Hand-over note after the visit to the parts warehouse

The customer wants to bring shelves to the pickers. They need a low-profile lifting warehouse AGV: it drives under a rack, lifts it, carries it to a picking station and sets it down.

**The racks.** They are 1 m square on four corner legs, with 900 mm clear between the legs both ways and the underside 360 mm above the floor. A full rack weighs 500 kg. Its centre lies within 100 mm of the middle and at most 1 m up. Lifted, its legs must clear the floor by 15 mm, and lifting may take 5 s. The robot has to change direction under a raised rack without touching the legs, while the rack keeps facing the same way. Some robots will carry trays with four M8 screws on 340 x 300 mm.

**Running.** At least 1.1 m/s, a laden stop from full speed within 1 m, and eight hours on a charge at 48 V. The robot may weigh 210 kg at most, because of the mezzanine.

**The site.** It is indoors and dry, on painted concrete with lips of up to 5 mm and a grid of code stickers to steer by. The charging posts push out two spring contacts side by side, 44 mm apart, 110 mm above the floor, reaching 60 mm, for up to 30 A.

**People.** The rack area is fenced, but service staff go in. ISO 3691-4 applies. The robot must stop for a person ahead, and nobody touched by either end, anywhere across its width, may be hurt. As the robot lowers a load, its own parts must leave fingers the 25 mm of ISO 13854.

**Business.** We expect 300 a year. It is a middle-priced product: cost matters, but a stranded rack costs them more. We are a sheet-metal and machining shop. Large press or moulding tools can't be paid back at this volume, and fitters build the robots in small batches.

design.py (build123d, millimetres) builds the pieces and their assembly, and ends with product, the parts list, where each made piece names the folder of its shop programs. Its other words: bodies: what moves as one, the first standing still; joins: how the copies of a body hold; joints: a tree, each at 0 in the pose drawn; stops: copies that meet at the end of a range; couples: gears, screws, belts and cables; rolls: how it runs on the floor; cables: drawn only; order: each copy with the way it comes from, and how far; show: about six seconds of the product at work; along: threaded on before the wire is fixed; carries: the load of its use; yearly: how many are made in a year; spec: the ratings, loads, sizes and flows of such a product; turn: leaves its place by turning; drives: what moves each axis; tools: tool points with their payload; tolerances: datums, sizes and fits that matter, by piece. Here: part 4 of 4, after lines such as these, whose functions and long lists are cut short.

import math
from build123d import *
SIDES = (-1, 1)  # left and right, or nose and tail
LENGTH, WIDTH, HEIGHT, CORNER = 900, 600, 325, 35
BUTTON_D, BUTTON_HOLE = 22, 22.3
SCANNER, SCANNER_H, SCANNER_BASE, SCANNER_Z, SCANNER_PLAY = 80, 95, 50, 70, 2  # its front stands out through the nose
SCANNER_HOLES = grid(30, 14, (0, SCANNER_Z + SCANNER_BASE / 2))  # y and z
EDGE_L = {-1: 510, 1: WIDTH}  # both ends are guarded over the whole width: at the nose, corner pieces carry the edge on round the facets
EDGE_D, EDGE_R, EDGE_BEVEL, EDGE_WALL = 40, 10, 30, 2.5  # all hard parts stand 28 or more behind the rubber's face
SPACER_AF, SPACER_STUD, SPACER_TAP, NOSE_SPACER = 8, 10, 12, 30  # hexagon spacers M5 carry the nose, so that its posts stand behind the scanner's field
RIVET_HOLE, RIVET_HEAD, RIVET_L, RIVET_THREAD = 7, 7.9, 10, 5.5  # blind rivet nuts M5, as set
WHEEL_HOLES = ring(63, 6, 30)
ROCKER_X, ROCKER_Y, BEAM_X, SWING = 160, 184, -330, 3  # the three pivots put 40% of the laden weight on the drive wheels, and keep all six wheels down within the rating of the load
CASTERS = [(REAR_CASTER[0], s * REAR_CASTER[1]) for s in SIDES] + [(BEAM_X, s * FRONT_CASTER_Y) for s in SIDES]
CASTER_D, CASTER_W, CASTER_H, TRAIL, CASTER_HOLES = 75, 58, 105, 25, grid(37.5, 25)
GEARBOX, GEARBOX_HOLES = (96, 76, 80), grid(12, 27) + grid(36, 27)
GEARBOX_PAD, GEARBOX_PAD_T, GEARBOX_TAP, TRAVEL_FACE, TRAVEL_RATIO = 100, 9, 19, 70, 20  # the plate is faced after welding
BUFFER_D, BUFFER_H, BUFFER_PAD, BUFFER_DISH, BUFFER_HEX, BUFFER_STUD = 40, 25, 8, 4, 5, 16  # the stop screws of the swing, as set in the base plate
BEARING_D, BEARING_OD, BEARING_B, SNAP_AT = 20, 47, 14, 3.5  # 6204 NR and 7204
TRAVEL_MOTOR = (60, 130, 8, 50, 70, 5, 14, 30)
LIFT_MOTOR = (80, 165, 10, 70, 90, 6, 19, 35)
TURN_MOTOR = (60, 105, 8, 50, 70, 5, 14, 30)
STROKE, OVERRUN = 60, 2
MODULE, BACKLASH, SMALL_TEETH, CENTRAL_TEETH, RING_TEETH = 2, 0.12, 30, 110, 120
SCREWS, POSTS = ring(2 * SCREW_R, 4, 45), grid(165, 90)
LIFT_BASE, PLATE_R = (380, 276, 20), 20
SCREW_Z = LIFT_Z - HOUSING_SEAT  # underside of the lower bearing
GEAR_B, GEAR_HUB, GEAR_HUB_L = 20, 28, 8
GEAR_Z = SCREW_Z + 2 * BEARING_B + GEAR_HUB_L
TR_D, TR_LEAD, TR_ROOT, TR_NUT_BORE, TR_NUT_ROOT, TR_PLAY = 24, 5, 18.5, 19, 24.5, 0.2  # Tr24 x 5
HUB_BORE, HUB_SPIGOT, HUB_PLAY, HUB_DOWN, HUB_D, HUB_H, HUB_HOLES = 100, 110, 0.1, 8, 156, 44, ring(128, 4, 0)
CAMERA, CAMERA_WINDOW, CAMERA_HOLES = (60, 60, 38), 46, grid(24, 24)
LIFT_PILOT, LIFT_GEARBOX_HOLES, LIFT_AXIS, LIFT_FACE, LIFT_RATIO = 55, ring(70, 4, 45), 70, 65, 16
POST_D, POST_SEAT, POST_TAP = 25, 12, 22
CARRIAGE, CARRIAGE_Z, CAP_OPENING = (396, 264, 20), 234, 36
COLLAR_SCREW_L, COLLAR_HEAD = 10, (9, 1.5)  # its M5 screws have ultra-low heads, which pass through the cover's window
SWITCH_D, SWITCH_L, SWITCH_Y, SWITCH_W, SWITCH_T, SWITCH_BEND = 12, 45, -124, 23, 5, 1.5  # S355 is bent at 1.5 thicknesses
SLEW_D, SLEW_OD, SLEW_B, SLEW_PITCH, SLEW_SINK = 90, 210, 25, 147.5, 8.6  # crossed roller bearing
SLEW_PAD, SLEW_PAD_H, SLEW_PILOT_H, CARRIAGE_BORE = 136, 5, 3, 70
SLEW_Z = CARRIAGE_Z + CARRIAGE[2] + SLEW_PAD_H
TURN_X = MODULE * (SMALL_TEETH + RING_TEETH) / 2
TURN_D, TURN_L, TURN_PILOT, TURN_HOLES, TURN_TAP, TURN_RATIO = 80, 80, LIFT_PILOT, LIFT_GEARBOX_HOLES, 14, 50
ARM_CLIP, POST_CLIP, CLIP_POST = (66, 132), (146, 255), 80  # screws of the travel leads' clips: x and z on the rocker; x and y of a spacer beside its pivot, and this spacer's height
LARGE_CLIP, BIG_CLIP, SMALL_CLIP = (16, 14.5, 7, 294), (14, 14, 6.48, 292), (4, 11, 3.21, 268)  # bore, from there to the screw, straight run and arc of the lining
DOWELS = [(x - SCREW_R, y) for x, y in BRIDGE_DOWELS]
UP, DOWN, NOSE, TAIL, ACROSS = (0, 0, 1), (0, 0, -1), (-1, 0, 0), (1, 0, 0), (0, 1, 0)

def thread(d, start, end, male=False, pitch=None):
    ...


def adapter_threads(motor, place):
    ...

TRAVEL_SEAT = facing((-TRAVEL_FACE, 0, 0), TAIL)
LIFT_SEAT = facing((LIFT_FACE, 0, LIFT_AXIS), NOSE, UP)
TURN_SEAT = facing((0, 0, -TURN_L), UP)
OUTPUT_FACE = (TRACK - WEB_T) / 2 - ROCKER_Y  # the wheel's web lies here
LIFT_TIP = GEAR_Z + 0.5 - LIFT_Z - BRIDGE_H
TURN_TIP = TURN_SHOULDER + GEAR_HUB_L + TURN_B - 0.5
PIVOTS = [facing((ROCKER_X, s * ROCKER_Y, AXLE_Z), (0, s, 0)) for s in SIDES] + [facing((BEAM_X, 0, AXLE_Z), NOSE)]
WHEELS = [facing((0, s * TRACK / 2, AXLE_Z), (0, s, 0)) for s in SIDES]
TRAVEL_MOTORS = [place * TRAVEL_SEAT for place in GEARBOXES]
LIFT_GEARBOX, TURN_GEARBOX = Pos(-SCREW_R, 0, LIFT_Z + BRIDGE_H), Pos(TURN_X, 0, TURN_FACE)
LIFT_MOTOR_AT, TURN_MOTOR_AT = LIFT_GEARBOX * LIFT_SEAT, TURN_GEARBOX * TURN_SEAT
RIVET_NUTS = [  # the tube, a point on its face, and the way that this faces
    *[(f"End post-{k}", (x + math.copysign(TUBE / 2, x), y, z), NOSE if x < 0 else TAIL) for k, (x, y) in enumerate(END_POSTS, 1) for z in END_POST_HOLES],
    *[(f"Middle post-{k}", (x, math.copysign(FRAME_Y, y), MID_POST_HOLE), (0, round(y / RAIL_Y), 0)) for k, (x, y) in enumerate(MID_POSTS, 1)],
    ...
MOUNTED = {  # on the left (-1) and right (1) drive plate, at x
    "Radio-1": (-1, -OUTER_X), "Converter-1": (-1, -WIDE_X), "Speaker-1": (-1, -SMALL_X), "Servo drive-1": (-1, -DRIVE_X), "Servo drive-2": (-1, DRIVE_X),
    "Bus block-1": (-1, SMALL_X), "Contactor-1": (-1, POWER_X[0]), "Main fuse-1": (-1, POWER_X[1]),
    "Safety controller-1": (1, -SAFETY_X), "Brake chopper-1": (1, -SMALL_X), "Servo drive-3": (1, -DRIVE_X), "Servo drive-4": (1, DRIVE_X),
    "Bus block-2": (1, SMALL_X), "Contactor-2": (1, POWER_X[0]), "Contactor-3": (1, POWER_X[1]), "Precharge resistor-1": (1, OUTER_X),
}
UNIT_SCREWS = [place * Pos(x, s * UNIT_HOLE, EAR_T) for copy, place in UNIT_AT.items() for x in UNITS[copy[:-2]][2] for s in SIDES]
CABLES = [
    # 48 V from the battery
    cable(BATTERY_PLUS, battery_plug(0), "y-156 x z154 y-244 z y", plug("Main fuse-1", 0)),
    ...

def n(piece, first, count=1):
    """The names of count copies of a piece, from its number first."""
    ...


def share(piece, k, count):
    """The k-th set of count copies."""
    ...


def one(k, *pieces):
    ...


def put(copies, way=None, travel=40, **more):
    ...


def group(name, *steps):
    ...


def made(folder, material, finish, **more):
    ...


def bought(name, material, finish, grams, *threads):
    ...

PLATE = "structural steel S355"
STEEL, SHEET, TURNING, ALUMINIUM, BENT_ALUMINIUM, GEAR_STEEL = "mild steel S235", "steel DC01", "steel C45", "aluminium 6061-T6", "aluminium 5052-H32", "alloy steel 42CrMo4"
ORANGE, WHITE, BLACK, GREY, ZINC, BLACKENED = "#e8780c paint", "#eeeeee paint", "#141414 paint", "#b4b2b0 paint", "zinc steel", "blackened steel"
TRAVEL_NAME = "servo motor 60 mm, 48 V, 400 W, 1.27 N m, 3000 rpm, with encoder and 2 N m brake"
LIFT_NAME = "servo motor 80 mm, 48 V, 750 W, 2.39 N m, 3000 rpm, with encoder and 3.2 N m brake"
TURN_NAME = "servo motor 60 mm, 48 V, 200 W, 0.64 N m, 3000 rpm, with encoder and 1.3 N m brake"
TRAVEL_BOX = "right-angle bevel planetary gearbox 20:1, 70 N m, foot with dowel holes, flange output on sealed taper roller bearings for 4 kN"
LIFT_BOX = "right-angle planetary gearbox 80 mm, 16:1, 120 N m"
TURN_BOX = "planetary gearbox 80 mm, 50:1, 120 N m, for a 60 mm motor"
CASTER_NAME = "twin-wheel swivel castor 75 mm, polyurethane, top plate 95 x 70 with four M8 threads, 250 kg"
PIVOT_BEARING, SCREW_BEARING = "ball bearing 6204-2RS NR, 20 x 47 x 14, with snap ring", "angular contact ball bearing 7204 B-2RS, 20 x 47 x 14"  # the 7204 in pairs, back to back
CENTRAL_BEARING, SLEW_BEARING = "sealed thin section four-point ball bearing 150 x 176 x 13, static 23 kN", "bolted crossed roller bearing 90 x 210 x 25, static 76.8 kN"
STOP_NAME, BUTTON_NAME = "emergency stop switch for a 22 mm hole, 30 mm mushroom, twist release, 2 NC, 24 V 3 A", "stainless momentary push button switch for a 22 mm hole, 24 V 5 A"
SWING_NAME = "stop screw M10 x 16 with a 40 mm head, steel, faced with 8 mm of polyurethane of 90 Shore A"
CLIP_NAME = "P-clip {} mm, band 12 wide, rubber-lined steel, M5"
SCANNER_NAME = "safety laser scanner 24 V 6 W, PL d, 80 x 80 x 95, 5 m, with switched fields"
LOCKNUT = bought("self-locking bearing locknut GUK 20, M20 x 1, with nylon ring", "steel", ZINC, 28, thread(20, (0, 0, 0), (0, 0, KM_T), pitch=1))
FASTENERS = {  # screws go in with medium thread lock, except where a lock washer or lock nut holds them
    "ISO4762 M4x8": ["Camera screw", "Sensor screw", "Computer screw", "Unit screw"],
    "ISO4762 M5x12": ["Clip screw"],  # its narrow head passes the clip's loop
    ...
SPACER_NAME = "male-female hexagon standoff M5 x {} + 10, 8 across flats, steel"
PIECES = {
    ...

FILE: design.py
    "Post cap": made("post_cap", TURNING, BLACKENED),
    "Stop sleeve": made("stop_sleeve", ALUMINIUM, "aluminium"),
    "Carriage": made("carriage", ALUMINIUM, "aluminium"),
    "Switch bracket": made("switch_bracket", PLATE, ZINC),
    "Switch flag": made("switch_flag", SHEET, ZINC),
    "Zero bracket": made("zero_bracket", SHEET, ZINC),
    "Turn pinion": made("turn_pinion", GEAR_STEEL, BLACKENED),
    "Ring gear": made("ring_gear", GEAR_STEEL, BLACKENED),
    "Top plate": made("top_plate", ALUMINIUM, WHITE),
    "Battery pan": made("battery_pan", SHEET, ZINC),
    "Battery clamp": made("battery_clamp", SHEET, ZINC),
    "Charge bracket": made("charge_bracket", SHEET, ZINC),
    "Contact block": made("contact_block", "phenolic laminate", "black plastic"),
    "Charge contact": made("charge_contact", "copper", "nickel"),
    "Scanner bracket": made("scanner_bracket", SHEET, ZINC),
    "Tray pillar": made("tray_pillar", ALUMINIUM, "aluminium"),
    "Control tray": made("control_tray", BENT_ALUMINIUM, "aluminium"),
    "Control board": made("control_board", "FR4", "green"),
    "Drive plate": made("drive_plate", BENT_ALUMINIUM, "aluminium"),
    "Left shell": made("left_shell", SHEET, ORANGE),
    "Right shell": made("right_shell", SHEET, ORANGE),
    "Control panel": made("control_panel", SHEET, GREY),
    "Upper cover": made("upper_cover", SHEET, BLACK),
    "Stop well": made("stop_well", SHEET, "yellow paint"),
    "Edge channel": made("edge_channel", "aluminium 6063-T6", "black anodised aluminium"),
    "Tail channel": made("tail_channel", "aluminium 6063-T6", "black anodised aluminium"),
    "Carriage collar": made("carriage_collar", SHEET, BLACK),
    "Bush holder": made("bush_holder", ALUMINIUM, "aluminium"),
    "Post foot": made("post_foot", ALUMINIUM, "aluminium"),
    "Slot liner": made("slot_liner", SHEET, ORANGE),

    **{piece: {"bought": size} for size, pieces in FASTENERS.items() for piece in pieces},
    "Deck screw": {"bought": "ISO10642 M8x25", "finish": WHITE},
    "Collar screw": bought("ultra-low head socket screw M5 x 10, head 9 x 1.5, steel", "steel", BLACKENED, 2, thread(5, (0, 0, 0), (0, 0, -COLLAR_SCREW_L), True)),
    "Pivot locknut": LOCKNUT,
    "Screw locknut": LOCKNUT,
    "Swing stop": bought(SWING_NAME, "steel", ZINC, 58, thread(10, (0, 0, -BUFFER_DISH - BUFFER_HEX), (0, 0, -BUFFER_DISH - BUFFER_HEX - BUFFER_STUD), True)),
    "Swing stop pad": bought(SWING_NAME, "polyurethane", "black rubber", 12),
    **{piece: bought(SPACER_NAME.format(length), "steel", ZINC, grams, thread(5, (0, 0, 0), (0, 0, -SPACER_STUD), True), thread(5, (0, 0, length), (0, 0, length - SPACER_TAP)))
       for piece, length, grams in (("Nose spacer", NOSE_SPACER, 13), ("Clip post", CLIP_POST, 34))},
    "Rivet nut": bought("blind rivet nut M5, small countersunk head, sheet 0.5-3, steel", "steel", ZINC, 1.64, thread(5, (0, 0, RIVET_THREAD - RIVET_L), (0, 0, -RIVET_L))),
    "Large cable clip": bought(CLIP_NAME.format(LARGE_CLIP[0]), "steel", ZINC, 6.8),
    "Large cable clip lining": {**bought(CLIP_NAME.format(LARGE_CLIP[0]), "rubber", "black rubber", 1.7), "flexible": True},
    "Cable clip": bought(CLIP_NAME.format(BIG_CLIP[0]), "steel", ZINC, 6.3),
    "Cable clip lining": {**bought(CLIP_NAME.format(BIG_CLIP[0]), "rubber", "black rubber", 1.5), "flexible": True},
    "Small cable clip": bought(CLIP_NAME.format(SMALL_CLIP[0]), "steel", ZINC, 3.9),
    "Small cable clip lining": {**bought(CLIP_NAME.format(SMALL_CLIP[0]), "rubber", "black rubber", 0.5), "flexible": True},
    "Grommet": {**bought("rubber grommet for a 6 mm hole, 6 x 4, 1.5 mm panel", "rubber", "black rubber", 0.23), "flexible": True},
    "Terminal lug": bought("bare ring terminal 10 mm2, M6", "copper", "tin", 3.6),
    "Terminal washer": bought("large washer ISO 7093 M6, 6.4 x 18 x 1.6, brass", "brass", "brass", 3),
    "Terminal lock washer": bought("serrated safety washer M6, 6.4 x 10 x 0.7", "spring steel", ZINC, 0.25),
    "Stop buffer": bought("rubber buffer washer 24.4 x 34 x 3", "rubber", "black rubber", 2),
    "Bore circlip": {**bought("bore circlip DIN 472 47 x 1.75", "spring steel", "blackened spring steel", 6.5), "flexible": True},
    "Gear key": bought("parallel key DIN6885 A 6 x 6 x 20, steel C45", TURNING, "bright steel", 5.3),
    "Pinion key": bought("parallel key DIN6885 A 6 x 6 x 25, steel C45", TURNING, "bright steel", 6.7),
    "Lift pinion washer": bought("large washer ISO 7093 M8, 8.4 x 24 x 2", "steel", ZINC, 6.2),
    "Turn pinion washer": bought("large washer ISO 7093 M8, 8.4 x 24 x 2", "steel", ZINC, 6.2),
    "Grease nipple": bought("flush grease nipple M6, DIN 3405 A", "steel", ZINC, 2, thread(6, (0, 0, 0), (0, 0, -6), True)),
    "Pivot bearing inner ring": bought(PIVOT_BEARING, "bearing steel", "ground steel", 48),
    "Pivot bearing outer ring": bought(PIVOT_BEARING, "bearing steel", "ground steel", 62),
    "Screw bearing inner ring": bought(SCREW_BEARING, "bearing steel", "ground steel", 48),
    "Screw bearing outer ring": bought(SCREW_BEARING, "bearing steel", "ground steel", 60),
    "Central bearing inner ring": bought(CENTRAL_BEARING, "bearing steel", "ground steel", 254),
    "Central bearing outer ring": bought(CENTRAL_BEARING, "bearing steel", "ground steel", 211),
    "Slewing bearing inner ring": bought(SLEW_BEARING, "bearing steel", "ground steel", 1859),
    "Slewing bearing outer ring": bought(SLEW_BEARING, "bearing steel", "ground steel", 3041),
    "Linear ball bush": bought("pilot flanged linear ball bearing LMFP25UU, 25 x 40 x 59, 980 N", "bearing steel", "ground steel", 340),
    "Caster top": bought(CASTER_NAME, "steel", ZINC, 600, *[thread(8, (x, y, CASTER_H), (x, y, CASTER_H - 10)) for x, y in CASTER_HOLES]),
    "Caster fork": bought(CASTER_NAME, "steel", ZINC, 480),
    "Caster wheel": bought(CASTER_NAME, "polyurethane", "#c8501e plastic", 520),
    "Travel motor": bought(TRAVEL_NAME, "aluminium", "black paint", 1350),
    "Travel motor rotor": bought(TRAVEL_NAME, "steel", "steel", 450),
    "Lift motor": bought(LIFT_NAME, "aluminium", "black paint", 2500),
    "Lift motor rotor": bought(LIFT_NAME, "steel", "steel", 1000),
    "Turn motor": bought(TURN_NAME, "aluminium", "black paint", 1050),
    "Turn motor rotor": bought(TURN_NAME, "steel", "steel", 300),
    "Travel gearbox": bought(TRAVEL_BOX, "ductile iron", "silver paint", 2400, *adapter_threads(TRAVEL_MOTOR, TRAVEL_SEAT),
                             *[thread(8, (x, y, s * GEARBOX[2] / 2), (x, y, s * (GEARBOX[2] / 2 - GEARBOX_TAP))) for x, y in GEARBOX_HOLES for s in SIDES]),
    "Travel gearbox input": bought(TRAVEL_BOX, "steel", "steel", 150),
    "Travel gearbox output": bought(TRAVEL_BOX, "steel", "steel", 1250, *[thread(8, (x, y, OUTPUT_FACE), (x, y, OUTPUT_FACE - 15)) for x, y in WHEEL_HOLES]),
    "Lift gearbox": bought(LIFT_BOX, "steel", "silver paint", 3000, *adapter_threads(LIFT_MOTOR, LIFT_SEAT), *[thread(6, (x, y, 0), (x, y, 12)) for x, y in LIFT_GEARBOX_HOLES]),
    "Lift gearbox input": bought(LIFT_BOX, "steel", "steel", 190),
    "Lift gearbox output": bought(LIFT_BOX, "steel", "steel", 600, thread(8, (0, 0, LIFT_TIP), (0, 0, LIFT_TIP + 20))),
    "Turn gearbox": bought(TURN_BOX, "steel", "silver paint", 1900, *adapter_threads(TURN_MOTOR, TURN_SEAT), *[thread(6, (x, y, 0), (x, y, -TURN_TAP)) for x, y in TURN_HOLES]),
    "Turn gearbox input": bought(TURN_BOX, "steel", "steel", 150),
    "Turn gearbox output": bought(TURN_BOX, "steel", "steel", 270, thread(8, (0, 0, TURN_TIP), (0, 0, TURN_TIP - 20))),
    "Proximity switch": bought("inductive safety proximity switch M12, 24 V, two self-testing outputs, PL d, 4 mm", "brass", "nickel", 25, thread(12, (0, 0, -1), (0, 0, 6 - SWITCH_L), True, 1)),
    "Floor camera": bought("code reading camera with ring light, Ethernet, 24 V 5 W", "aluminium", "blue paint", 220, *[thread(4, (x, y, 0), (x, y, 8)) for x, y in CAMERA_HOLES]),
    "Laser scanner": bought(SCANNER_NAME, "aluminium", "yellow paint", 650, *[thread(4, (SCANNER / 2, y, z - SCANNER_Z), (SCANNER / 2 - 7, y, z - SCANNER_Z)) for y, z in SCANNER_HOLES]),
    "Laser scanner window": bought(SCANNER_NAME, "PC", "black plastic", 150),
    "Battery": bought("lithium iron phosphate battery 48 V 30 Ah, with BMS protection, thermistor and CAN", "steel", "#1e4fa0 paint", 15000),
    "Servo drive": bought("servo drive 48 V, 20 A, 60 A peak, CANopen, with two-channel safe torque off, and a brake output on its own 24 V input", "aluminium", "black anodised aluminium", 450),
    "Thermal pad": bought("thermal pad 120 x 64 x 1", "silicone", "grey rubber", 18),
    "Contactor": bought("DC contactor 100 A, coil 24 V, with mirror contact", "PA6-GF30", "black plastic", 220),
    "Precharge resistor": bought("aluminium-clad precharge resistor 22 ohm 50 W, with thermal fuse", "aluminium", "aluminium", 80),
    "Brake chopper": bought("brake chopper with its resistor, clamps at 60 V, 1.5 kW for a second, 50 W lasting", "aluminium", "black anodised aluminium", 280),
    "Bus block": bought("two-pole distribution terminal block 100 A, with fused outlets", "PA6", "grey plastic", 140),
    "Main fuse": bought("fuse 80 A 58 V in its holder", "PA6", "red plastic", 90),
    "Converter": bought("DC converter 48 V to 24 V, 200 W, with remote on input", "aluminium", "aluminium", 400),
    "Safety controller": bought("programmable safety controller 24 V, PL d, with speed monitor, 20 safe inputs, 8 safe outputs of 2 A and 4 signal outputs", "PC", "yellow plastic", 400),
    "Radio": bought("Wi-Fi client radio 24 V 3 W", "aluminium", "blue paint", 110),
    "Speaker": bought("warning speaker with tone generator 24 V 3 W", "ABS", "black plastic", 90),
    "Computer": bought("fanless industrial computer 24 V 20 W, with CAN, Ethernet and inertial sensor", "aluminium", "black anodised aluminium", 800),
    "Emergency stop button": bought(STOP_NAME, "PA6", "black plastic", 14, thread(BUTTON_D, (0, 0, -13), (0, 0, -0.5), True, 1.5)),
    "Emergency stop head": bought(STOP_NAME, "PA6", "red plastic", 9),
    "Emergency stop nut": bought(STOP_NAME, "PA6", "grey plastic", 4, thread(BUTTON_D, (0, 0, 0), (0, 0, 6), pitch=1.5)),
    "Emergency stop contacts": bought(STOP_NAME, "PA6", "grey plastic", 28),
    "Push button": bought(BUTTON_NAME, "stainless steel 304", "stainless steel", 34, thread(BUTTON_D, (0, 0, 0), (0, 0, -16), True, 1)),
    "Button nut": bought(BUTTON_NAME, "brass", "nickel", 5, thread(BUTTON_D, (0, 0, 0), (0, 0, 3), pitch=1)),
    "Key switch": bought("key switch for a 22 mm hole, 3 positions, spring return, 2 NO, 24 V 3 A", "brass", "nickel", 55, thread(BUTTON_D, (0, 0, 0), (0, 0, -16), True, 1)),
    "Charge socket": bought("touch-proof keyed two-pole charge socket for a 22 mm hole, 60 V 20 A", "PA6", "black plastic", 20, thread(BUTTON_D, (0, 0, 0), (0, 0, -16), True, 1)),
    "Panel nut": bought("panel nut M22 x 1", "brass", "nickel", 5, thread(BUTTON_D, (0, 0, 0), (0, 0, 3), pitch=1)),
    "Display": bought("battery and status display 24 V 1 W, CAN, with adhesive gasket", "PC", "#8c9094 plastic", 45),
    "Antenna": bought("flat Wi-Fi puck antenna with M12 stud", "ASA", "black plastic", 32, thread(12, (0, 0, 0), (0, 0, -14), True, 1)),
    "Light strip": bought("LED light strip 24 V 2 W, self-adhesive", "PC", "white plastic", 9),
    "Safety edge": bought("rubber safety edge 26 x 38, 510 long, 20 of overtravel, 8k2", "rubber EPDM", "black rubber", 235),
    "Tail safety edge": bought("rubber safety edge 26 x 38, 600 long with bevelled end caps, 20 of overtravel, 8k2", "rubber EPDM", "black rubber", 270),
    "Safety edge corner": bought("plug-in sensing corner piece, 45 degrees, for the rubber safety edge 26 x 38, self-adhesive", "rubber EPDM", "black rubber", 22),
}

HANDS = {1: "left", 2: "right"}
CASTER_NAMES = {1: "left rear", 2: "right rear", 3: "left front", 4: "right front"}
CARRIERS = {1: "left rocker", 2: "right rocker", 3: "caster beam", 4: "caster beam"}
PIVOT_NAMES = {k: CARRIERS[k] for k in (1, 2, 3)}


def pivot_parts(k):
    return one(k, "Pivot pin", "Pivot locknut") + share("Pivot spacer", k, 2) + share("Pivot bearing inner ring", k, 2)


def caster_parts(k):
    return one(k, "Caster plate", "Caster top") + share("Caster screw", k, 4)


BODIES = {
    "chassis": ["Base plate-1"],
    **{f"{hand} rocker": one(k, "Rocker arm", "Gearbox plate", "Travel gearbox", "Travel motor") + share("Gearbox screw", k, 8) + share("Motor screw", k, 4)
       + share("Gearbox dowel", k, 2) + one(k, "Large cable clip", "Large cable clip lining", "Clip screw") + pivot_parts(k) + caster_parts(k) for k, hand in HANDS.items()},
    **{f"{hand} wheel": one(k, "Wheel core", "Wheel tread", "Travel gearbox output") + share("Wheel screw", k, 6) for k, hand in HANDS.items()},
    **{f"{hand} rotor": one(k, "Travel motor rotor", "Travel gearbox input") for k, hand in HANDS.items()},
    "caster beam": ["Caster beam-1"] + pivot_parts(3) + caster_parts(3) + caster_parts(4),
    **{f"{name} swivel": one(k, "Caster fork") for k, name in CASTER_NAMES.items()},
    **{f"{name} caster": one(k, "Caster wheel") for k, name in CASTER_NAMES.items()},
    **{f"lift screw {k}": one(k, "Lift screw", "Lift gear", "Gear key", "Screw locknut", "Screw bearing inner ring") + one(k + 4, "Screw bearing inner ring") for k in range(1, 5)},
    "central gear": one(1, "Central gear", "Central bearing outer ring"),
    "lift pinion": one(5, "Lift gear", "Gear key") + one(1, "Lift gearbox output", "Lift pinion washer", "Lift pinion screw"),
    "lift rotor": one(1, "Lift motor rotor", "Lift gearbox input"),
    "carriage": one(1, "Carriage", "Switch flag", "Zero bracket", "Cable gland", "Turn gearbox", "Turn motor", "Slewing bearing inner ring") + n("Lift nut", 1, 4) + n("Nut screw", 1, 16)
    + n("Linear ball bush", 1, 4) + n("Bush screw", 1, 16) + n("Bracket screw", 1, 4) + n("Proximity switch", 3) + n("Switch nut", 5, 2) + n("Turn gearbox screw", 1, 4)
    + share("Motor screw", 3, 4) + n("Ring screw", 1, 12) + n("Bush holder", 1, 4) + n("Grease nipple", 1, 4) + n("Carriage collar", 1, 2) + n("Collar screw", 1, 8)
    + one(1, "Cable clip", "Cable clip lining", "Clip nut") + n("Clip screw", 5),
    "deck": one(1, "Top plate", "Ring gear", "Slewing bearing outer ring") + n("Ring screw", 13, 12) + n("Deck screw", 1, 8),
    "turn pinion": one(1, "Turn pinion", "Pinion key", "Turn gearbox output", "Turn pinion washer", "Turn pinion screw"),
    "turn rotor": one(1, "Turn motor rotor", "Turn gearbox input"),
}


def hinge(name, on, at, axis, moves=None, **more):
    return {"name": name, "type": "hinge", "on": on, "moves": moves or name, "at": list(at), "axis": list(axis), **more}


JOINTS = [
    # A level floor keeps the rockers and the beam at 0; they swing to their stop screws over bumps and hollows.
    *[hinge(name, "chassis", PIVOTS[k - 1].position, TAIL if k == 3 else ACROSS, range=[-SWING, SWING], holds_by="load") for k, name in PIVOT_NAMES.items()],
    *[hinge(f"{hand} wheel", f"{hand} rocker", WHEELS[k - 1].position, ACROSS) for k, hand in HANDS.items()],
    *[hinge(f"{hand} rotor", f"{hand} rocker", TRAVEL_MOTORS[k - 1].position, TAIL) for k, hand in HANDS.items()],
    *[hinge(f"{name} swivel", CARRIERS[k], (*CASTERS[k - 1], 89), UP) for k, name in CASTER_NAMES.items()],
    *[hinge(f"{name} caster", f"{name} swivel", (CASTERS[k - 1][0] + TRAIL, CASTERS[k - 1][1], CASTER_D / 2), ACROSS) for k, name in CASTER_NAMES.items()],
    {"name": "lift", "type": "slide", "on": "chassis", "moves": "carriage", "at": [0, 0, CARRIAGE_Z], "axis": list(UP), "range": [-OVERRUN, STROKE + OVERRUN]},
    *[hinge(f"lift screw {k}", "chassis", (*SCREWS[k - 1], SCREW_Z + BEARING_B), UP) for k in range(1, 5)],
    hinge("central gear", "chassis", (0, 0, GEAR_Z + GEAR_B / 2), UP),
    hinge("lift pinion", "chassis", LIFT_GEARBOX.position, UP),
    hinge("lift rotor", "chassis", LIFT_MOTOR_AT.position, TAIL),
    hinge("turn", "carriage", (0, 0, SLEW_Z + SLEW_B / 2), UP, moves="deck"),
    hinge("turn pinion", "carriage", TURN_GEARBOX.position, UP),
    hinge("turn rotor", "carriage", TURN_MOTOR_AT.position, UP),
]

COUPLES = [
    *[{"follows": f"{hand} rotor", "drive": f"{hand} wheel", "ratio": SIDES[k - 1] * TRAVEL_RATIO, "between": one(k, "Travel gearbox input", "Travel gearbox output"), "unit": True} for k, hand in HANDS.items()],
    *[{"follows": f"lift screw {k}", "drive": "lift", "ratio": -360 / TR_LEAD, "between": one(k, "Lift screw", "Lift nut")} for k in range(1, 5)],
    {"follows": "central gear", "drive": "lift screw 1", "ratio": -SMALL_TEETH / CENTRAL_TEETH, "between": ["Central gear-1", "Lift gear-1"]},
    {"follows": "lift pinion", "drive": "central gear", "ratio": -CENTRAL_TEETH / SMALL_TEETH, "between": ["Lift gear-5", "Central gear-1"]},
    {"follows": "lift rotor", "drive": "lift pinion", "ratio": LIFT_RATIO, "between": one(1, "Lift gearbox input", "Lift gearbox output"), "unit": True},
    {"follows": "turn pinion", "drive": "turn", "ratio": -RING_TEETH / SMALL_TEETH, "between": one(1, "Turn pinion", "Ring gear")},
    {"follows": "turn rotor", "drive": "turn pinion", "ratio": TURN_RATIO, "between": one(1, "Turn gearbox input", "Turn gearbox output"), "unit": True},
]

JOINS = [
    *[["Base plate-1", copy, "weld"] for copy in n("End post", 1, 4) + n("Middle post", 1, 4) + n("Cross tube", 1, 2)],  # MAG fillets
    *[[f"Rail-{2 - k % 2}", f"{post}-{k}", "weld"] for post in ("End post", "Middle post") for k in range(1, 5)],
    *[[f"Rail-{k}", copy, "weld"] for k in HANDS for copy in n("Cross tube", 3, 2)],
    *[[f"Rocker arm-{k}", copy, "weld"] for k in HANDS for copy in one(k, "Gearbox plate", "Caster plate")],
    *[["Caster beam-1", copy, "weld"] for copy in n("Caster plate", 3, 2)],
    ["Stop well-1", "Right shell-1", "weld"], ["Stop well-2", "Control panel-1", "weld"], ["Slot liner-1", "Left shell-1", "weld"], ["Slot liner-2", "Right shell-1", "weld"],  # spot welds
    *[[*one(k, "Wheel tread", "Wheel core"), "overmould"] for k in HANDS],
    *[[copy, f"Gearbox plate-{k}", "press"] for k in HANDS for copy in share("Gearbox dowel", k, 2)],
    [*one(1, "Central bearing outer ring", "Central gear"), "press"],
    *[[copy, "Lift base-1", "press"] for copy in n("Dowel", 1, 2)],
    *[[copy, "Control tray-1", "press"] for copy in n("Standoff", 1, 4)],
    *[[f"Rivet nut-{k}", tube, "crimp"] for k, (tube, _, _) in enumerate(RIVET_NUTS, 1)],  # each is set by folding its neck behind the wall
    *[[*one(k, "Swing stop pad", "Swing stop"), "glue"] for k in range(1, 7)],  # bonded by the screw's maker
    ["Grommet-1", "Left shell-1", "snap"], *[[copy, "Right shell-1", "snap"] for copy in n("Grommet", 2, 3)],  # the rubber is squeezed through its hole
    *[[f"Stop buffer-{k + upper}", f"Guide post-{k}", "press"] for k in range(1, 5) for upper in (0, 4)],  # the rubber grips the post
    [*one(1, "Safety edge", "Edge channel"), "press"], [*one(1, "Tail safety edge", "Tail channel"), "press"],
    ["Light strip-1", "Left shell-1", "glue"], ["Light strip-2", "Right shell-1", "glue"], ["Display-1", "Control panel-1", "glue"],
    ["Safety edge corner-1", "Left shell-1", "glue"], ["Safety edge corner-2", "Right shell-1", "glue"],
]


def against(way):
    return tuple(-v for v in way)


def stop_screw_steps(k):
    return [group(f"stop screw {k}", put(one(k, "Swing stop", "Swing stop pad")), put(f"Swing stop nut-{k}", DOWN)), put(f"@stop screw {k}", UP)]


def clip_steps(piece, k, screw, out):
    return [put(one(k, piece, f"{piece} lining"), out, 25), put(f"Clip screw-{screw}", out, 20)]


def pivot_steps(k, weldment, out):
    """Seat, spacers, bearings and pin go round a welded arm; the pin's head lies toward out, where a key holds it against its locknut."""
    a, b = 2 * k - 1, 2 * k
    return [put(weldment), put(f"Pivot seat-{k}", DOWN, 90),
            put(f"Pivot spacer-{a}", out), put(f"Pivot spacer-{b}", against(out)),
            put(one(a, "Pivot bearing inner ring", "Pivot bearing outer ring"), out), put(one(b, "Pivot bearing inner ring", "Pivot bearing outer ring"), against(out)),
            put(f"Pivot pin-{k}", out, 100), put(f"Pivot locknut-{k}", against(out))]


def caster_steps(k):
    return [put(one(k, "Caster top", "Caster fork", "Caster wheel"), DOWN), put(share("Caster screw", k, 4), UP)]


def rocker_steps(k):
    out = (0, SIDES[k - 1], 0)
    return [group(f"rocker weldment {k}", put(f"Rocker arm-{k}"), put(f"Gearbox plate-{k}", DOWN), put(f"Caster plate-{k}", TAIL, 60)),
            group(f"rocker {k}", *pivot_steps(k, f"@rocker weldment {k}", out), *caster_steps(k), put(share("Gearbox dowel", k, 2), DOWN),
                  put(one(k, "Travel gearbox", "Travel gearbox input", "Travel gearbox output"), DOWN, 90), put(share("Gearbox screw", k, 8), UP),
                  put(one(k, "Travel motor", "Travel motor rotor"), NOSE), put(share("Motor screw", k, 4), NOSE, 140), *clip_steps("Large cable clip", k, k, against(out))),
            put(f"@rocker {k}", path=[[0, 0, 40], [0, 200 * out[1], 0]]), put(share("Seat screw", k, 4), DOWN),
            put(f"Wheel guard-{k}", UP, 150), put(share("Guard screw", k, 4), UP),
            group(f"wheel {k}", put(f"Wheel core-{k}"), put(f"Wheel tread-{k}", in_place="poured")),  # the tread is moulded on
            put(f"@wheel {k}", out, 90), put(share("Wheel screw", k, 6), out, 70),
            put(f"Clip post-{k}", UP), *clip_steps("Large cable clip", k + 2, k + 2, UP)]


def switch_steps(k):
    return [put(f"Proximity switch-{k}", NOSE, 30), put(f"Switch nut-{2 * k - 1}", NOSE), put(f"Switch nut-{2 * k}", TAIL, 15)]


def stop_steps(k, out):
    return [put(one(k, "Emergency stop button", "Emergency stop head"), out, 60), put(f"Emergency stop nut-{k}", against(out)), put(f"Emergency stop contacts-{k}", against(out))]


def button_steps(k, out):
    return [put(share("Push button", k, 2), out), put(share("Button nut", k, 2), against(out))]


def plate_steps(k):
    out = (0, SIDES[k - 1], 0)
    screws = [f"Unit screw-{j}" for j, place in enumerate(UNIT_SCREWS, 1) if place.position.Y * out[1] > 0]
    turn_clip = [*clip_steps("Cable clip", 2, 6, DOWN), put("Clip nut-2", UP, 10)] if k == 1 else []
    return [group(f"drive plate {k}", put(f"Drive plate-{k}"), *turn_clip,
                  put(share("Thermal pad", k, 2), out), put([copy for copy, (s, _) in MOUNTED.items() if s == out[1]], out, 60), put(screws, out, 60)),
            put(f"@drive plate {k}", path=[[0, 22 * out[1], 0], [0, 0, 150]]), put(share("Plate screw", k, 5), out, 60)]


ORDER = [
    put("Base plate-1"), put(n("End post", 1, 4) + n("Middle post", 1, 4), UP), put(n("Cross tube", 1, 2), UP, 260), put(n("Rail", 1, 2), UP), put(n("Cross tube", 3, 2), UP),
    *[put([f"Rivet nut-{k}" for k, nut in enumerate(RIVET_NUTS, 1) if nut[2] == way], way, 15) for way in (NOSE, TAIL, against(ACROSS), ACROSS, UP)],
    group("lift", put("Lift base-1"), put(n("Dowel", 1, 2), UP),
          put(n("Screw housing", 1, 4), UP), put(n("Housing screw", 1, 16), UP),
          *[put(one(k, "Screw bearing inner ring", "Screw bearing outer ring"), UP) for k in range(1, 9)], put(n("Bore circlip", 1, 4), UP),
          *[step for k in range(1, 5) for step in (group(f"screw {k}", put(f"Lift screw-{k}"), put(f"Gear key-{k}", TAIL), put(f"Lift gear-{k}", DOWN, 70)), put(f"@screw {k}", UP, 60))],
          put(n("Screw locknut", 1, 4), DOWN),
          put("Central hub-1", UP, 70),
          group("central gear", put("Central gear-1"), put(one(1, "Central bearing inner ring", "Central bearing outer ring"), DOWN)), put("@central gear", UP, 230),
          # While the central gear still lifts out of mesh, the screws are turned until the four nuts stand at one height; a tooth is 0.17 mm.
          *[put(f"Lift nut-{k}", UP, 115, lead=TR_LEAD, at=[*SCREWS[k - 1], CARRIAGE_Z]) for k in range(1, 5)],
          group("camera", put("Camera plate-1"), put("Floor camera-1", UP), put(n("Camera screw", 1, 4), DOWN)), put("@camera", UP), put(n("Hub screw", 1, 4), UP, 70),
          group("lift drive", put("Motor bridge-1"), put(one(1, "Lift gearbox", "Lift gearbox input", "Lift gearbox output"), UP, 50), put(n("Lift gearbox screw", 1, 4), DOWN, 70),
                put("Gear key-5", ACROSS, 15), put("Lift gear-5", DOWN, 60), put("Lift pinion washer-1", DOWN), put("Lift pinion screw-1", DOWN, 50),
                put(one(1, "Lift motor", "Lift motor rotor"), TAIL, 50), put(n("Lift motor screw", 1, 4), TAIL, 180)),
          put("@lift drive", UP, 260), put(n("Bridge screw", 1, 4), DOWN),
          group("limit switches", put("Switch bracket-1"), *switch_steps(1), *switch_steps(2)), put("@limit switches", UP), put(n("Switch bracket screw", 1, 2), UP),
          put(n("Guide post", 1, 4), UP), put(n("Post screw", 1, 4), DOWN), put(n("Post foot", 1, 4), UP, 250), put(n("Post foot screw", 1, 16), DOWN),
          put(n("Stop sleeve", 1, 4), UP, 205), put(n("Stop buffer", 1, 4), UP, 135),
          group("carriage", put("Carriage-1"), put(n("Grease nipple", 1, 2), ACROSS), put(n("Grease nipple", 3, 2), against(ACROSS)),
                put(n("Bush holder", 1, 4), DOWN), put(n("Linear ball bush", 1, 4), DOWN), put(n("Bush screw", 1, 16), DOWN, 70), put("Switch flag-1", DOWN), put(n("Bracket screw", 1, 2), DOWN),
                put(one(1, "Turn gearbox", "Turn gearbox input", "Turn gearbox output"), DOWN, 60), put(n("Turn gearbox screw", 1, 4), UP),
                put(one(1, "Turn motor", "Turn motor rotor"), DOWN), put(share("Motor screw", 3, 4), DOWN, 120),
                put("Pinion key-1", ACROSS), put("Turn pinion-1", UP), put("Turn pinion washer-1", UP), put("Turn pinion screw-1", UP),
                put("Cable gland-1", DOWN)),
          put("@carriage", UP, 260), put(n("Nut screw", 1, 16), UP),
          put(n("Stop buffer", 5, 4), UP), put(n("Post cap", 1, 4), UP), put(n("Post screw", 5, 4), UP),
          group("ring", put("Ring gear-1"), put(one(1, "Slewing bearing inner ring", "Slewing bearing outer ring"), DOWN), put(n("Ring screw", 13, 12), DOWN)),
          put("@ring", UP, 60), put(n("Ring screw", 1, 12), UP, 60),
          group("zero switch", put("Zero bracket-1"), *switch_steps(3)), put("@zero switch", UP), put(n("Bracket screw", 3, 2), UP),
          put("Carriage collar-1", ACROSS, 280), put("Carriage collar-2", against(ACROSS), 280),
          *[put(share("Collar screw", k, 2), way) for k, way in enumerate((ACROSS, TAIL, against(ACROSS), NOSE), 1)]),
    put("@lift", UP, 290), put(n("Lift base screw", 1, 8), DOWN),
    *clip_steps("Cable clip", 1, 5, TAIL), put("Clip nut-1", NOSE, 10), *clip_steps("Small cable clip", 1, 7, ACROSS),
    *[step for k in range(1, 7) for step in stop_screw_steps(k)], *rocker_steps(1), *rocker_steps(2),
    group("beam weldment", put("Caster beam-1"), put("Caster plate-3", against(ACROSS), 60), put("Caster plate-4", ACROSS, 60)),
    group("beam", *pivot_steps(3, "@beam weldment", NOSE), *caster_steps(3), *caster_steps(4)),
    put("@beam", path=[[0, 0, 62], [0, 570, 0]]), put(share("Seat screw", 3, 4), DOWN),
    group("scanner", put("Scanner bracket-1"), put(one(1, "Laser scanner", "Laser scanner window"), NOSE), put(n("Sensor screw", 1, 4), TAIL)), put("@scanner", NOSE, 80),
    group("contacts", put("Charge bracket-1"), put("Contact block-1", TAIL), put(n("Block screw", 1, 4), NOSE), put(n("Charge contact", 1, 2), TAIL),
          *[put(n(f"Terminal {part}", 1, 2), NOSE) for part in ("washer", "lug", "lock washer", "screw")]),
    put("@contacts", TAIL, 50), put(n("Foot screw", 1, 4), UP),
    put(n("Tray pillar", 1, 4), UP, 280), put(n("Pillar screw", 1, 4), DOWN),
    group("tray", put("Control tray-1"), put(n("Standoff", 1, 4), DOWN), put("Computer-1", UP), put(n("Computer screw", 1, 4), UP, 60), put("Control board-1", UP), put(n("Board screw", 1, 4), UP)),
    put("@tray", UP, 150), put(n("Pillar screw", 5, 4), UP),
    *plate_steps(1), *plate_steps(2),
    put("Battery pan-1", UP, 280), put(n("Pan screw", 1, 4), UP), put("Battery-1", UP, 280), put("Battery clamp-1", UP), put(n("Clamp screw", 1, 3), TAIL),
    put(n("Nose spacer", 1, 8), NOSE),
    group("left shell", put("Left shell-1"), put("Slot liner-1", TAIL), *button_steps(1, (0, -1, 0)), put("Antenna-1", NOSE), put("Antenna nut-1", TAIL), put("Grommet-1", NOSE), put("Light strip-1", NOSE)),
    group("right shell", put("Right shell-1"), put("Slot liner-2", TAIL), put("Stop well-1", TAIL), *stop_steps(1, NOSE), *button_steps(2, ACROSS),
          put(n("Grommet", 2, 2), NOSE), put("Grommet-4", TAIL), put("Light strip-2", NOSE)),
    put("@left shell", (0, -1, 0), 320), put("@right shell", ACROSS, 320), put(n("Nose screw", 1, 6), NOSE), put(n("Shell screw", 1, 2), TAIL), put(n("Skirt screw", 1, 4), DOWN),
    group("panel", put("Control panel-1"), put("Stop well-2", NOSE), *stop_steps(2, TAIL), *button_steps(3, TAIL), put("Display-1", TAIL),
          put(one(1, "Key switch", "Charge socket"), TAIL, 50), put(n("Panel nut", 1, 2), NOSE, 50)), put("@panel", TAIL, 100), put(n("Panel screw", 1, 4), TAIL),
    group("nose edge", put("Edge channel-1"), put("Safety edge-1", ACROSS, EDGE_L[-1])), put("@nose edge", NOSE), put(n("Nose screw", 7, 2), NOSE),
    put("Safety edge corner-1", against(ACROSS), 50), put("Safety edge corner-2", ACROSS, 50),
    group("tail edge", put("Tail channel-1"), put("Tail safety edge-1", ACROSS, EDGE_L[1])), put("@tail edge", TAIL), put(n("Channel screw", 1, 2), TAIL),
    put("Upper cover-1", UP, 70), put(n("Cover screw", 1, 8), UP), put("Top plate-1", UP), put(n("Deck screw", 1, 8), UP),
]

product = {
    "name": "Low-profile lifting warehouse AGV robot, 500 kg",
    "yearly": 300,
    "pieces": PIECES,
    "bodies": BODIES,
    "joins": JOINS,
    "joints": JOINTS,
    "couples": COUPLES,
    "stops": [{"joint": "lift", "at": -OVERRUN, "between": ["Linear ball bush-1", "Stop buffer-1"]},
              {"joint": "lift", "at": STROKE + OVERRUN, "between": ["Linear ball bush-1", "Stop buffer-5"]},
              *[{"joint": name, "at": s * SWING, "between": [f"Rocker arm-{k}" if k < 3 else "Caster beam-1", share("Swing stop pad", k, 2)[(s > 0) == (k < 3)]]}
                for k, name in PIVOT_NAMES.items() for s in SIDES]],
    "rolls": {"along": list(NOSE), "wheels": [[f"{hand} wheel", f"Wheel tread-{k}"] for k, hand in HANDS.items()] + [[f"{name} caster", f"Caster wheel-{k}"] for k, name in CASTER_NAMES.items()]},
    "drives": [
        # 1.27 N m x 20 x 0.9; 150 rpm is 1.26 m/s
        *[{"joint": f"{hand} wheel", "by": one(k, "Travel motor", "Travel motor rotor"), "rated": 22.8, "peak": 68, "speed": 900, "brake": True} for k, hand in HANDS.items()],
        # 2.39 N m x 16 x 0.9 on screws of 35% efficiency would give 15 kN; the drive's current limit allows 9.5 kN lasting, 15 kN briefly; 187 rpm at the screws
        {"joint": "lift", "by": one(1, "Lift motor", "Lift motor rotor"), "rated": 9500, "peak": 15000, "speed": 15, "brake": True},
        # 0.64 N m x 50 x 4 x 0.9 gives 115; the drive limits the peak, and the speed to 7.5 rpm. The brake puts 65 N m on the 120 N m gearbox, and 137 MPa on its key
        {"joint": "turn", "by": one(1, "Turn motor", "Turn motor rotor"), "rated": 100, "peak": 170, "speed": 45, "brake": True},
    ],
    "tolerances": {
        "Lift base": {"general": "ISO 2768-mK", "datums": [[0, 100, LIFT_BASE[2]], [HUB_SPIGOT / 2, 0, LIFT_BASE[2] / 2], [*DOWELS[0], LIFT_BASE[2] - 4]],
                      "features": [*[{"at": [x, y, LIFT_BASE[2] / 2], "size": "H7", "position": 0.05} for x, y in SCREWS],
                                   *[{"at": [x, y, LIFT_BASE[2] - POST_SEAT / 2], "size": "H7", "position": 0.05} for x, y in POSTS]]},
        "Carriage": {"general": "ISO 2768-mK", "datums": [[0, 100, 0], [CARRIAGE_BORE / 2, 0, CARRIAGE[2] / 2], [TURN_X, 0, CARRIAGE[2] - 4]],
                     "features": [{"at": [x, y, CARRIAGE[2] / 2], "size": "H7", "position": 0.05} for x, y in SCREWS + POSTS]},
    },
    # The rating of the load: its centre lies within 100 of the deck's middle and at most 1 m above the floor. Laden, the robot runs straight or turns on the spot,
    #   gathers speed at 0.5 m/s2 and stops at 1.2; all six wheels then stay down, and a drive wheel keeps 380 N or more.
    #   Under way with the lift up, the travel drives pull with no more than their rated torque (they brake with more), 0.83 m/s2 against the 1.04 that would lift the nose,
    #   and the Safety controller trips at 0.1 m/s2 sideways, against the 0.9 that would lift a wheel. Far off the middle, a load brings the arms down on their stop screws.
    #   Only below 0.1 m/s at the wheels, while the casters swing round into or out of a turn on the spot, do they pull with up to their peak torque, on the same ramp.
    "tools": [{"on": "Top plate-1", "at": [0, 0, HEIGHT], "payload_kg": 500}],
    "carries": [{"on": ["Top plate-1"], "newtons": 4905}],

    # Rails
    #   48 V, 30 Ah: Battery -> Main fuse 80 A -> Bus block-1, in 16 mm2. The charge contacts reach it through Contactor-1 (30 A, 10 mm2).
    #     The Charge socket reaches it through a fused 20 A outlet and no contactor: a hand charger wakes a flat pack, and feeds the Converter meanwhile.
    #   48 V of the drives: Bus block-1 -> Contactor-3 -> Contactor-2 -> Bus block-2 -> a fused 4 mm2 feed to each servo drive and to the Brake chopper.
    #     Contactor-3 closes first; the Precharge resistor across Contactor-2 fills the drives' 4 mF with 2.4 A at most, and Contactor-2 follows after 0.5 s.
    #     The chopper takes the 545 J of a stop from full speed when the pack is full or cut off.
    #   24 V, 8 A: Converter, from Bus block-1 -> Computer (1.4 A with camera and radio, which it feeds over Ethernet),
    #     Safety controller (2.7 A with both coils, the scanner, the three switches and the four brakes), Control board J1 (1.4 A).
    #   24 V of the drives' logic, 0.6 A: board J2, with CAN -> Servo drive-1 -> 2 -> 4 -> 3, which ends the bus.
    #   24 V of the brakes, 1.4 A: only from two-channel outputs of the Safety controller, by a yellow lead to each drive's brake input.
    #   3.3 V, 0.5 A: on the board, for its controller and CAN transceiver.
    # Motors: each has an orange lead with its brake's pair, and a green encoder lead, to a drive of 20 A, 60 A peak, whose current limits are set to the rating of its axis:
    #   left travel, 11 A, 33 A peak, 1.5 mm2: Servo drive-1. right travel: Servo drive-3. turn, 5.2 A, 8.9 A peak (the motor bears 6 and 18), 0.75 mm2: Servo drive-2.
    #   lift, 12.6 A, 20 A peak (the motor bears 20 and 58), 2.5 mm2: Servo drive-4.
    # Stop circuit, yellow leads: both stop buttons, both safety edges, the scanner, the Key switch and the proximity switches (lift low, lift high, deck square)
    #   -> Safety controller. Its state goes to board J9, and it repeats the three switches to J12, J13 and J14.
    #   At a trip the drives brake on a ramp, which the controller watches by their speed pulses. At standstill, or at once if the ramp fails,
    #   it opens both channels of each drive's safe torque off and cuts the brakes' 24 V, so the spring brakes close without firmware.
    #   A stop button also drops Contactor-2 and 3; they close again only after a reset by the key, and only if both mirror contacts had opened.
    #   The controller checks the switches against the pulses of the lift's and the turn's drives, and picks the scanner's field by speed, lift and deck: long when fast;
    #   wider than the deck's sweep unless the deck is down and square; short and narrow at a creep, which lets the robot in between a rack's legs.
    #   The deck turns only when raised, and lowers only when square, at standstill, after 2 s of the Speaker. If it is down and not square, the robot only creeps.
    #   Body and deck turn with 0.3 m/s at their corners at most, and only while the field round the nose is free.
    #   Where an edge is the only guard it holds 0.1 m/s: in reversing, which is only for docking, and when the key's other position lets the robot creep off an obstacle.
    #   In that position it can also be pushed, with its brakes released.
    #   No sensor sees the flanks or the gap under the raised deck: the robot works in a fenced rack area whose gates stop the fleet (ISO 3691-4)
    # Board inputs, grey leads: left buttons J3, right buttons J10, brake release J11, lift low J12, lift high J13, deck square J14.
    # Board outputs, grey leads: light strips J4 and J5, Speaker J6, coil of Contactor-1 J7.
    # CAN, purple: Computer -> board J8; Computer -> Display -> Battery. The power button wakes the battery's BMS.
    # Ethernet, blue: Floor camera, Laser scanner and Radio -> Computer. Coax: Antenna -> Radio. There is no fan.
    "cables": CABLES,
    "order": ORDER,
    "show": [{"move": {"roll": 600}, "seconds": 1.2}, {"move": {"lift": STROKE}, "seconds": 1.2}, {"move": {"turn": 180}, "seconds": 1.8},
             {"move": {"roll": 0}, "seconds": 1.2}, {"move": {"lift": 0}, "seconds": 1}],
    "spec": {"size": [LENGTH + 2 * EDGE_D, WIDTH + 5, HEIGHT], "grams": 165000, "volts": 48, "watts": 160, "run_hours": 8},
}
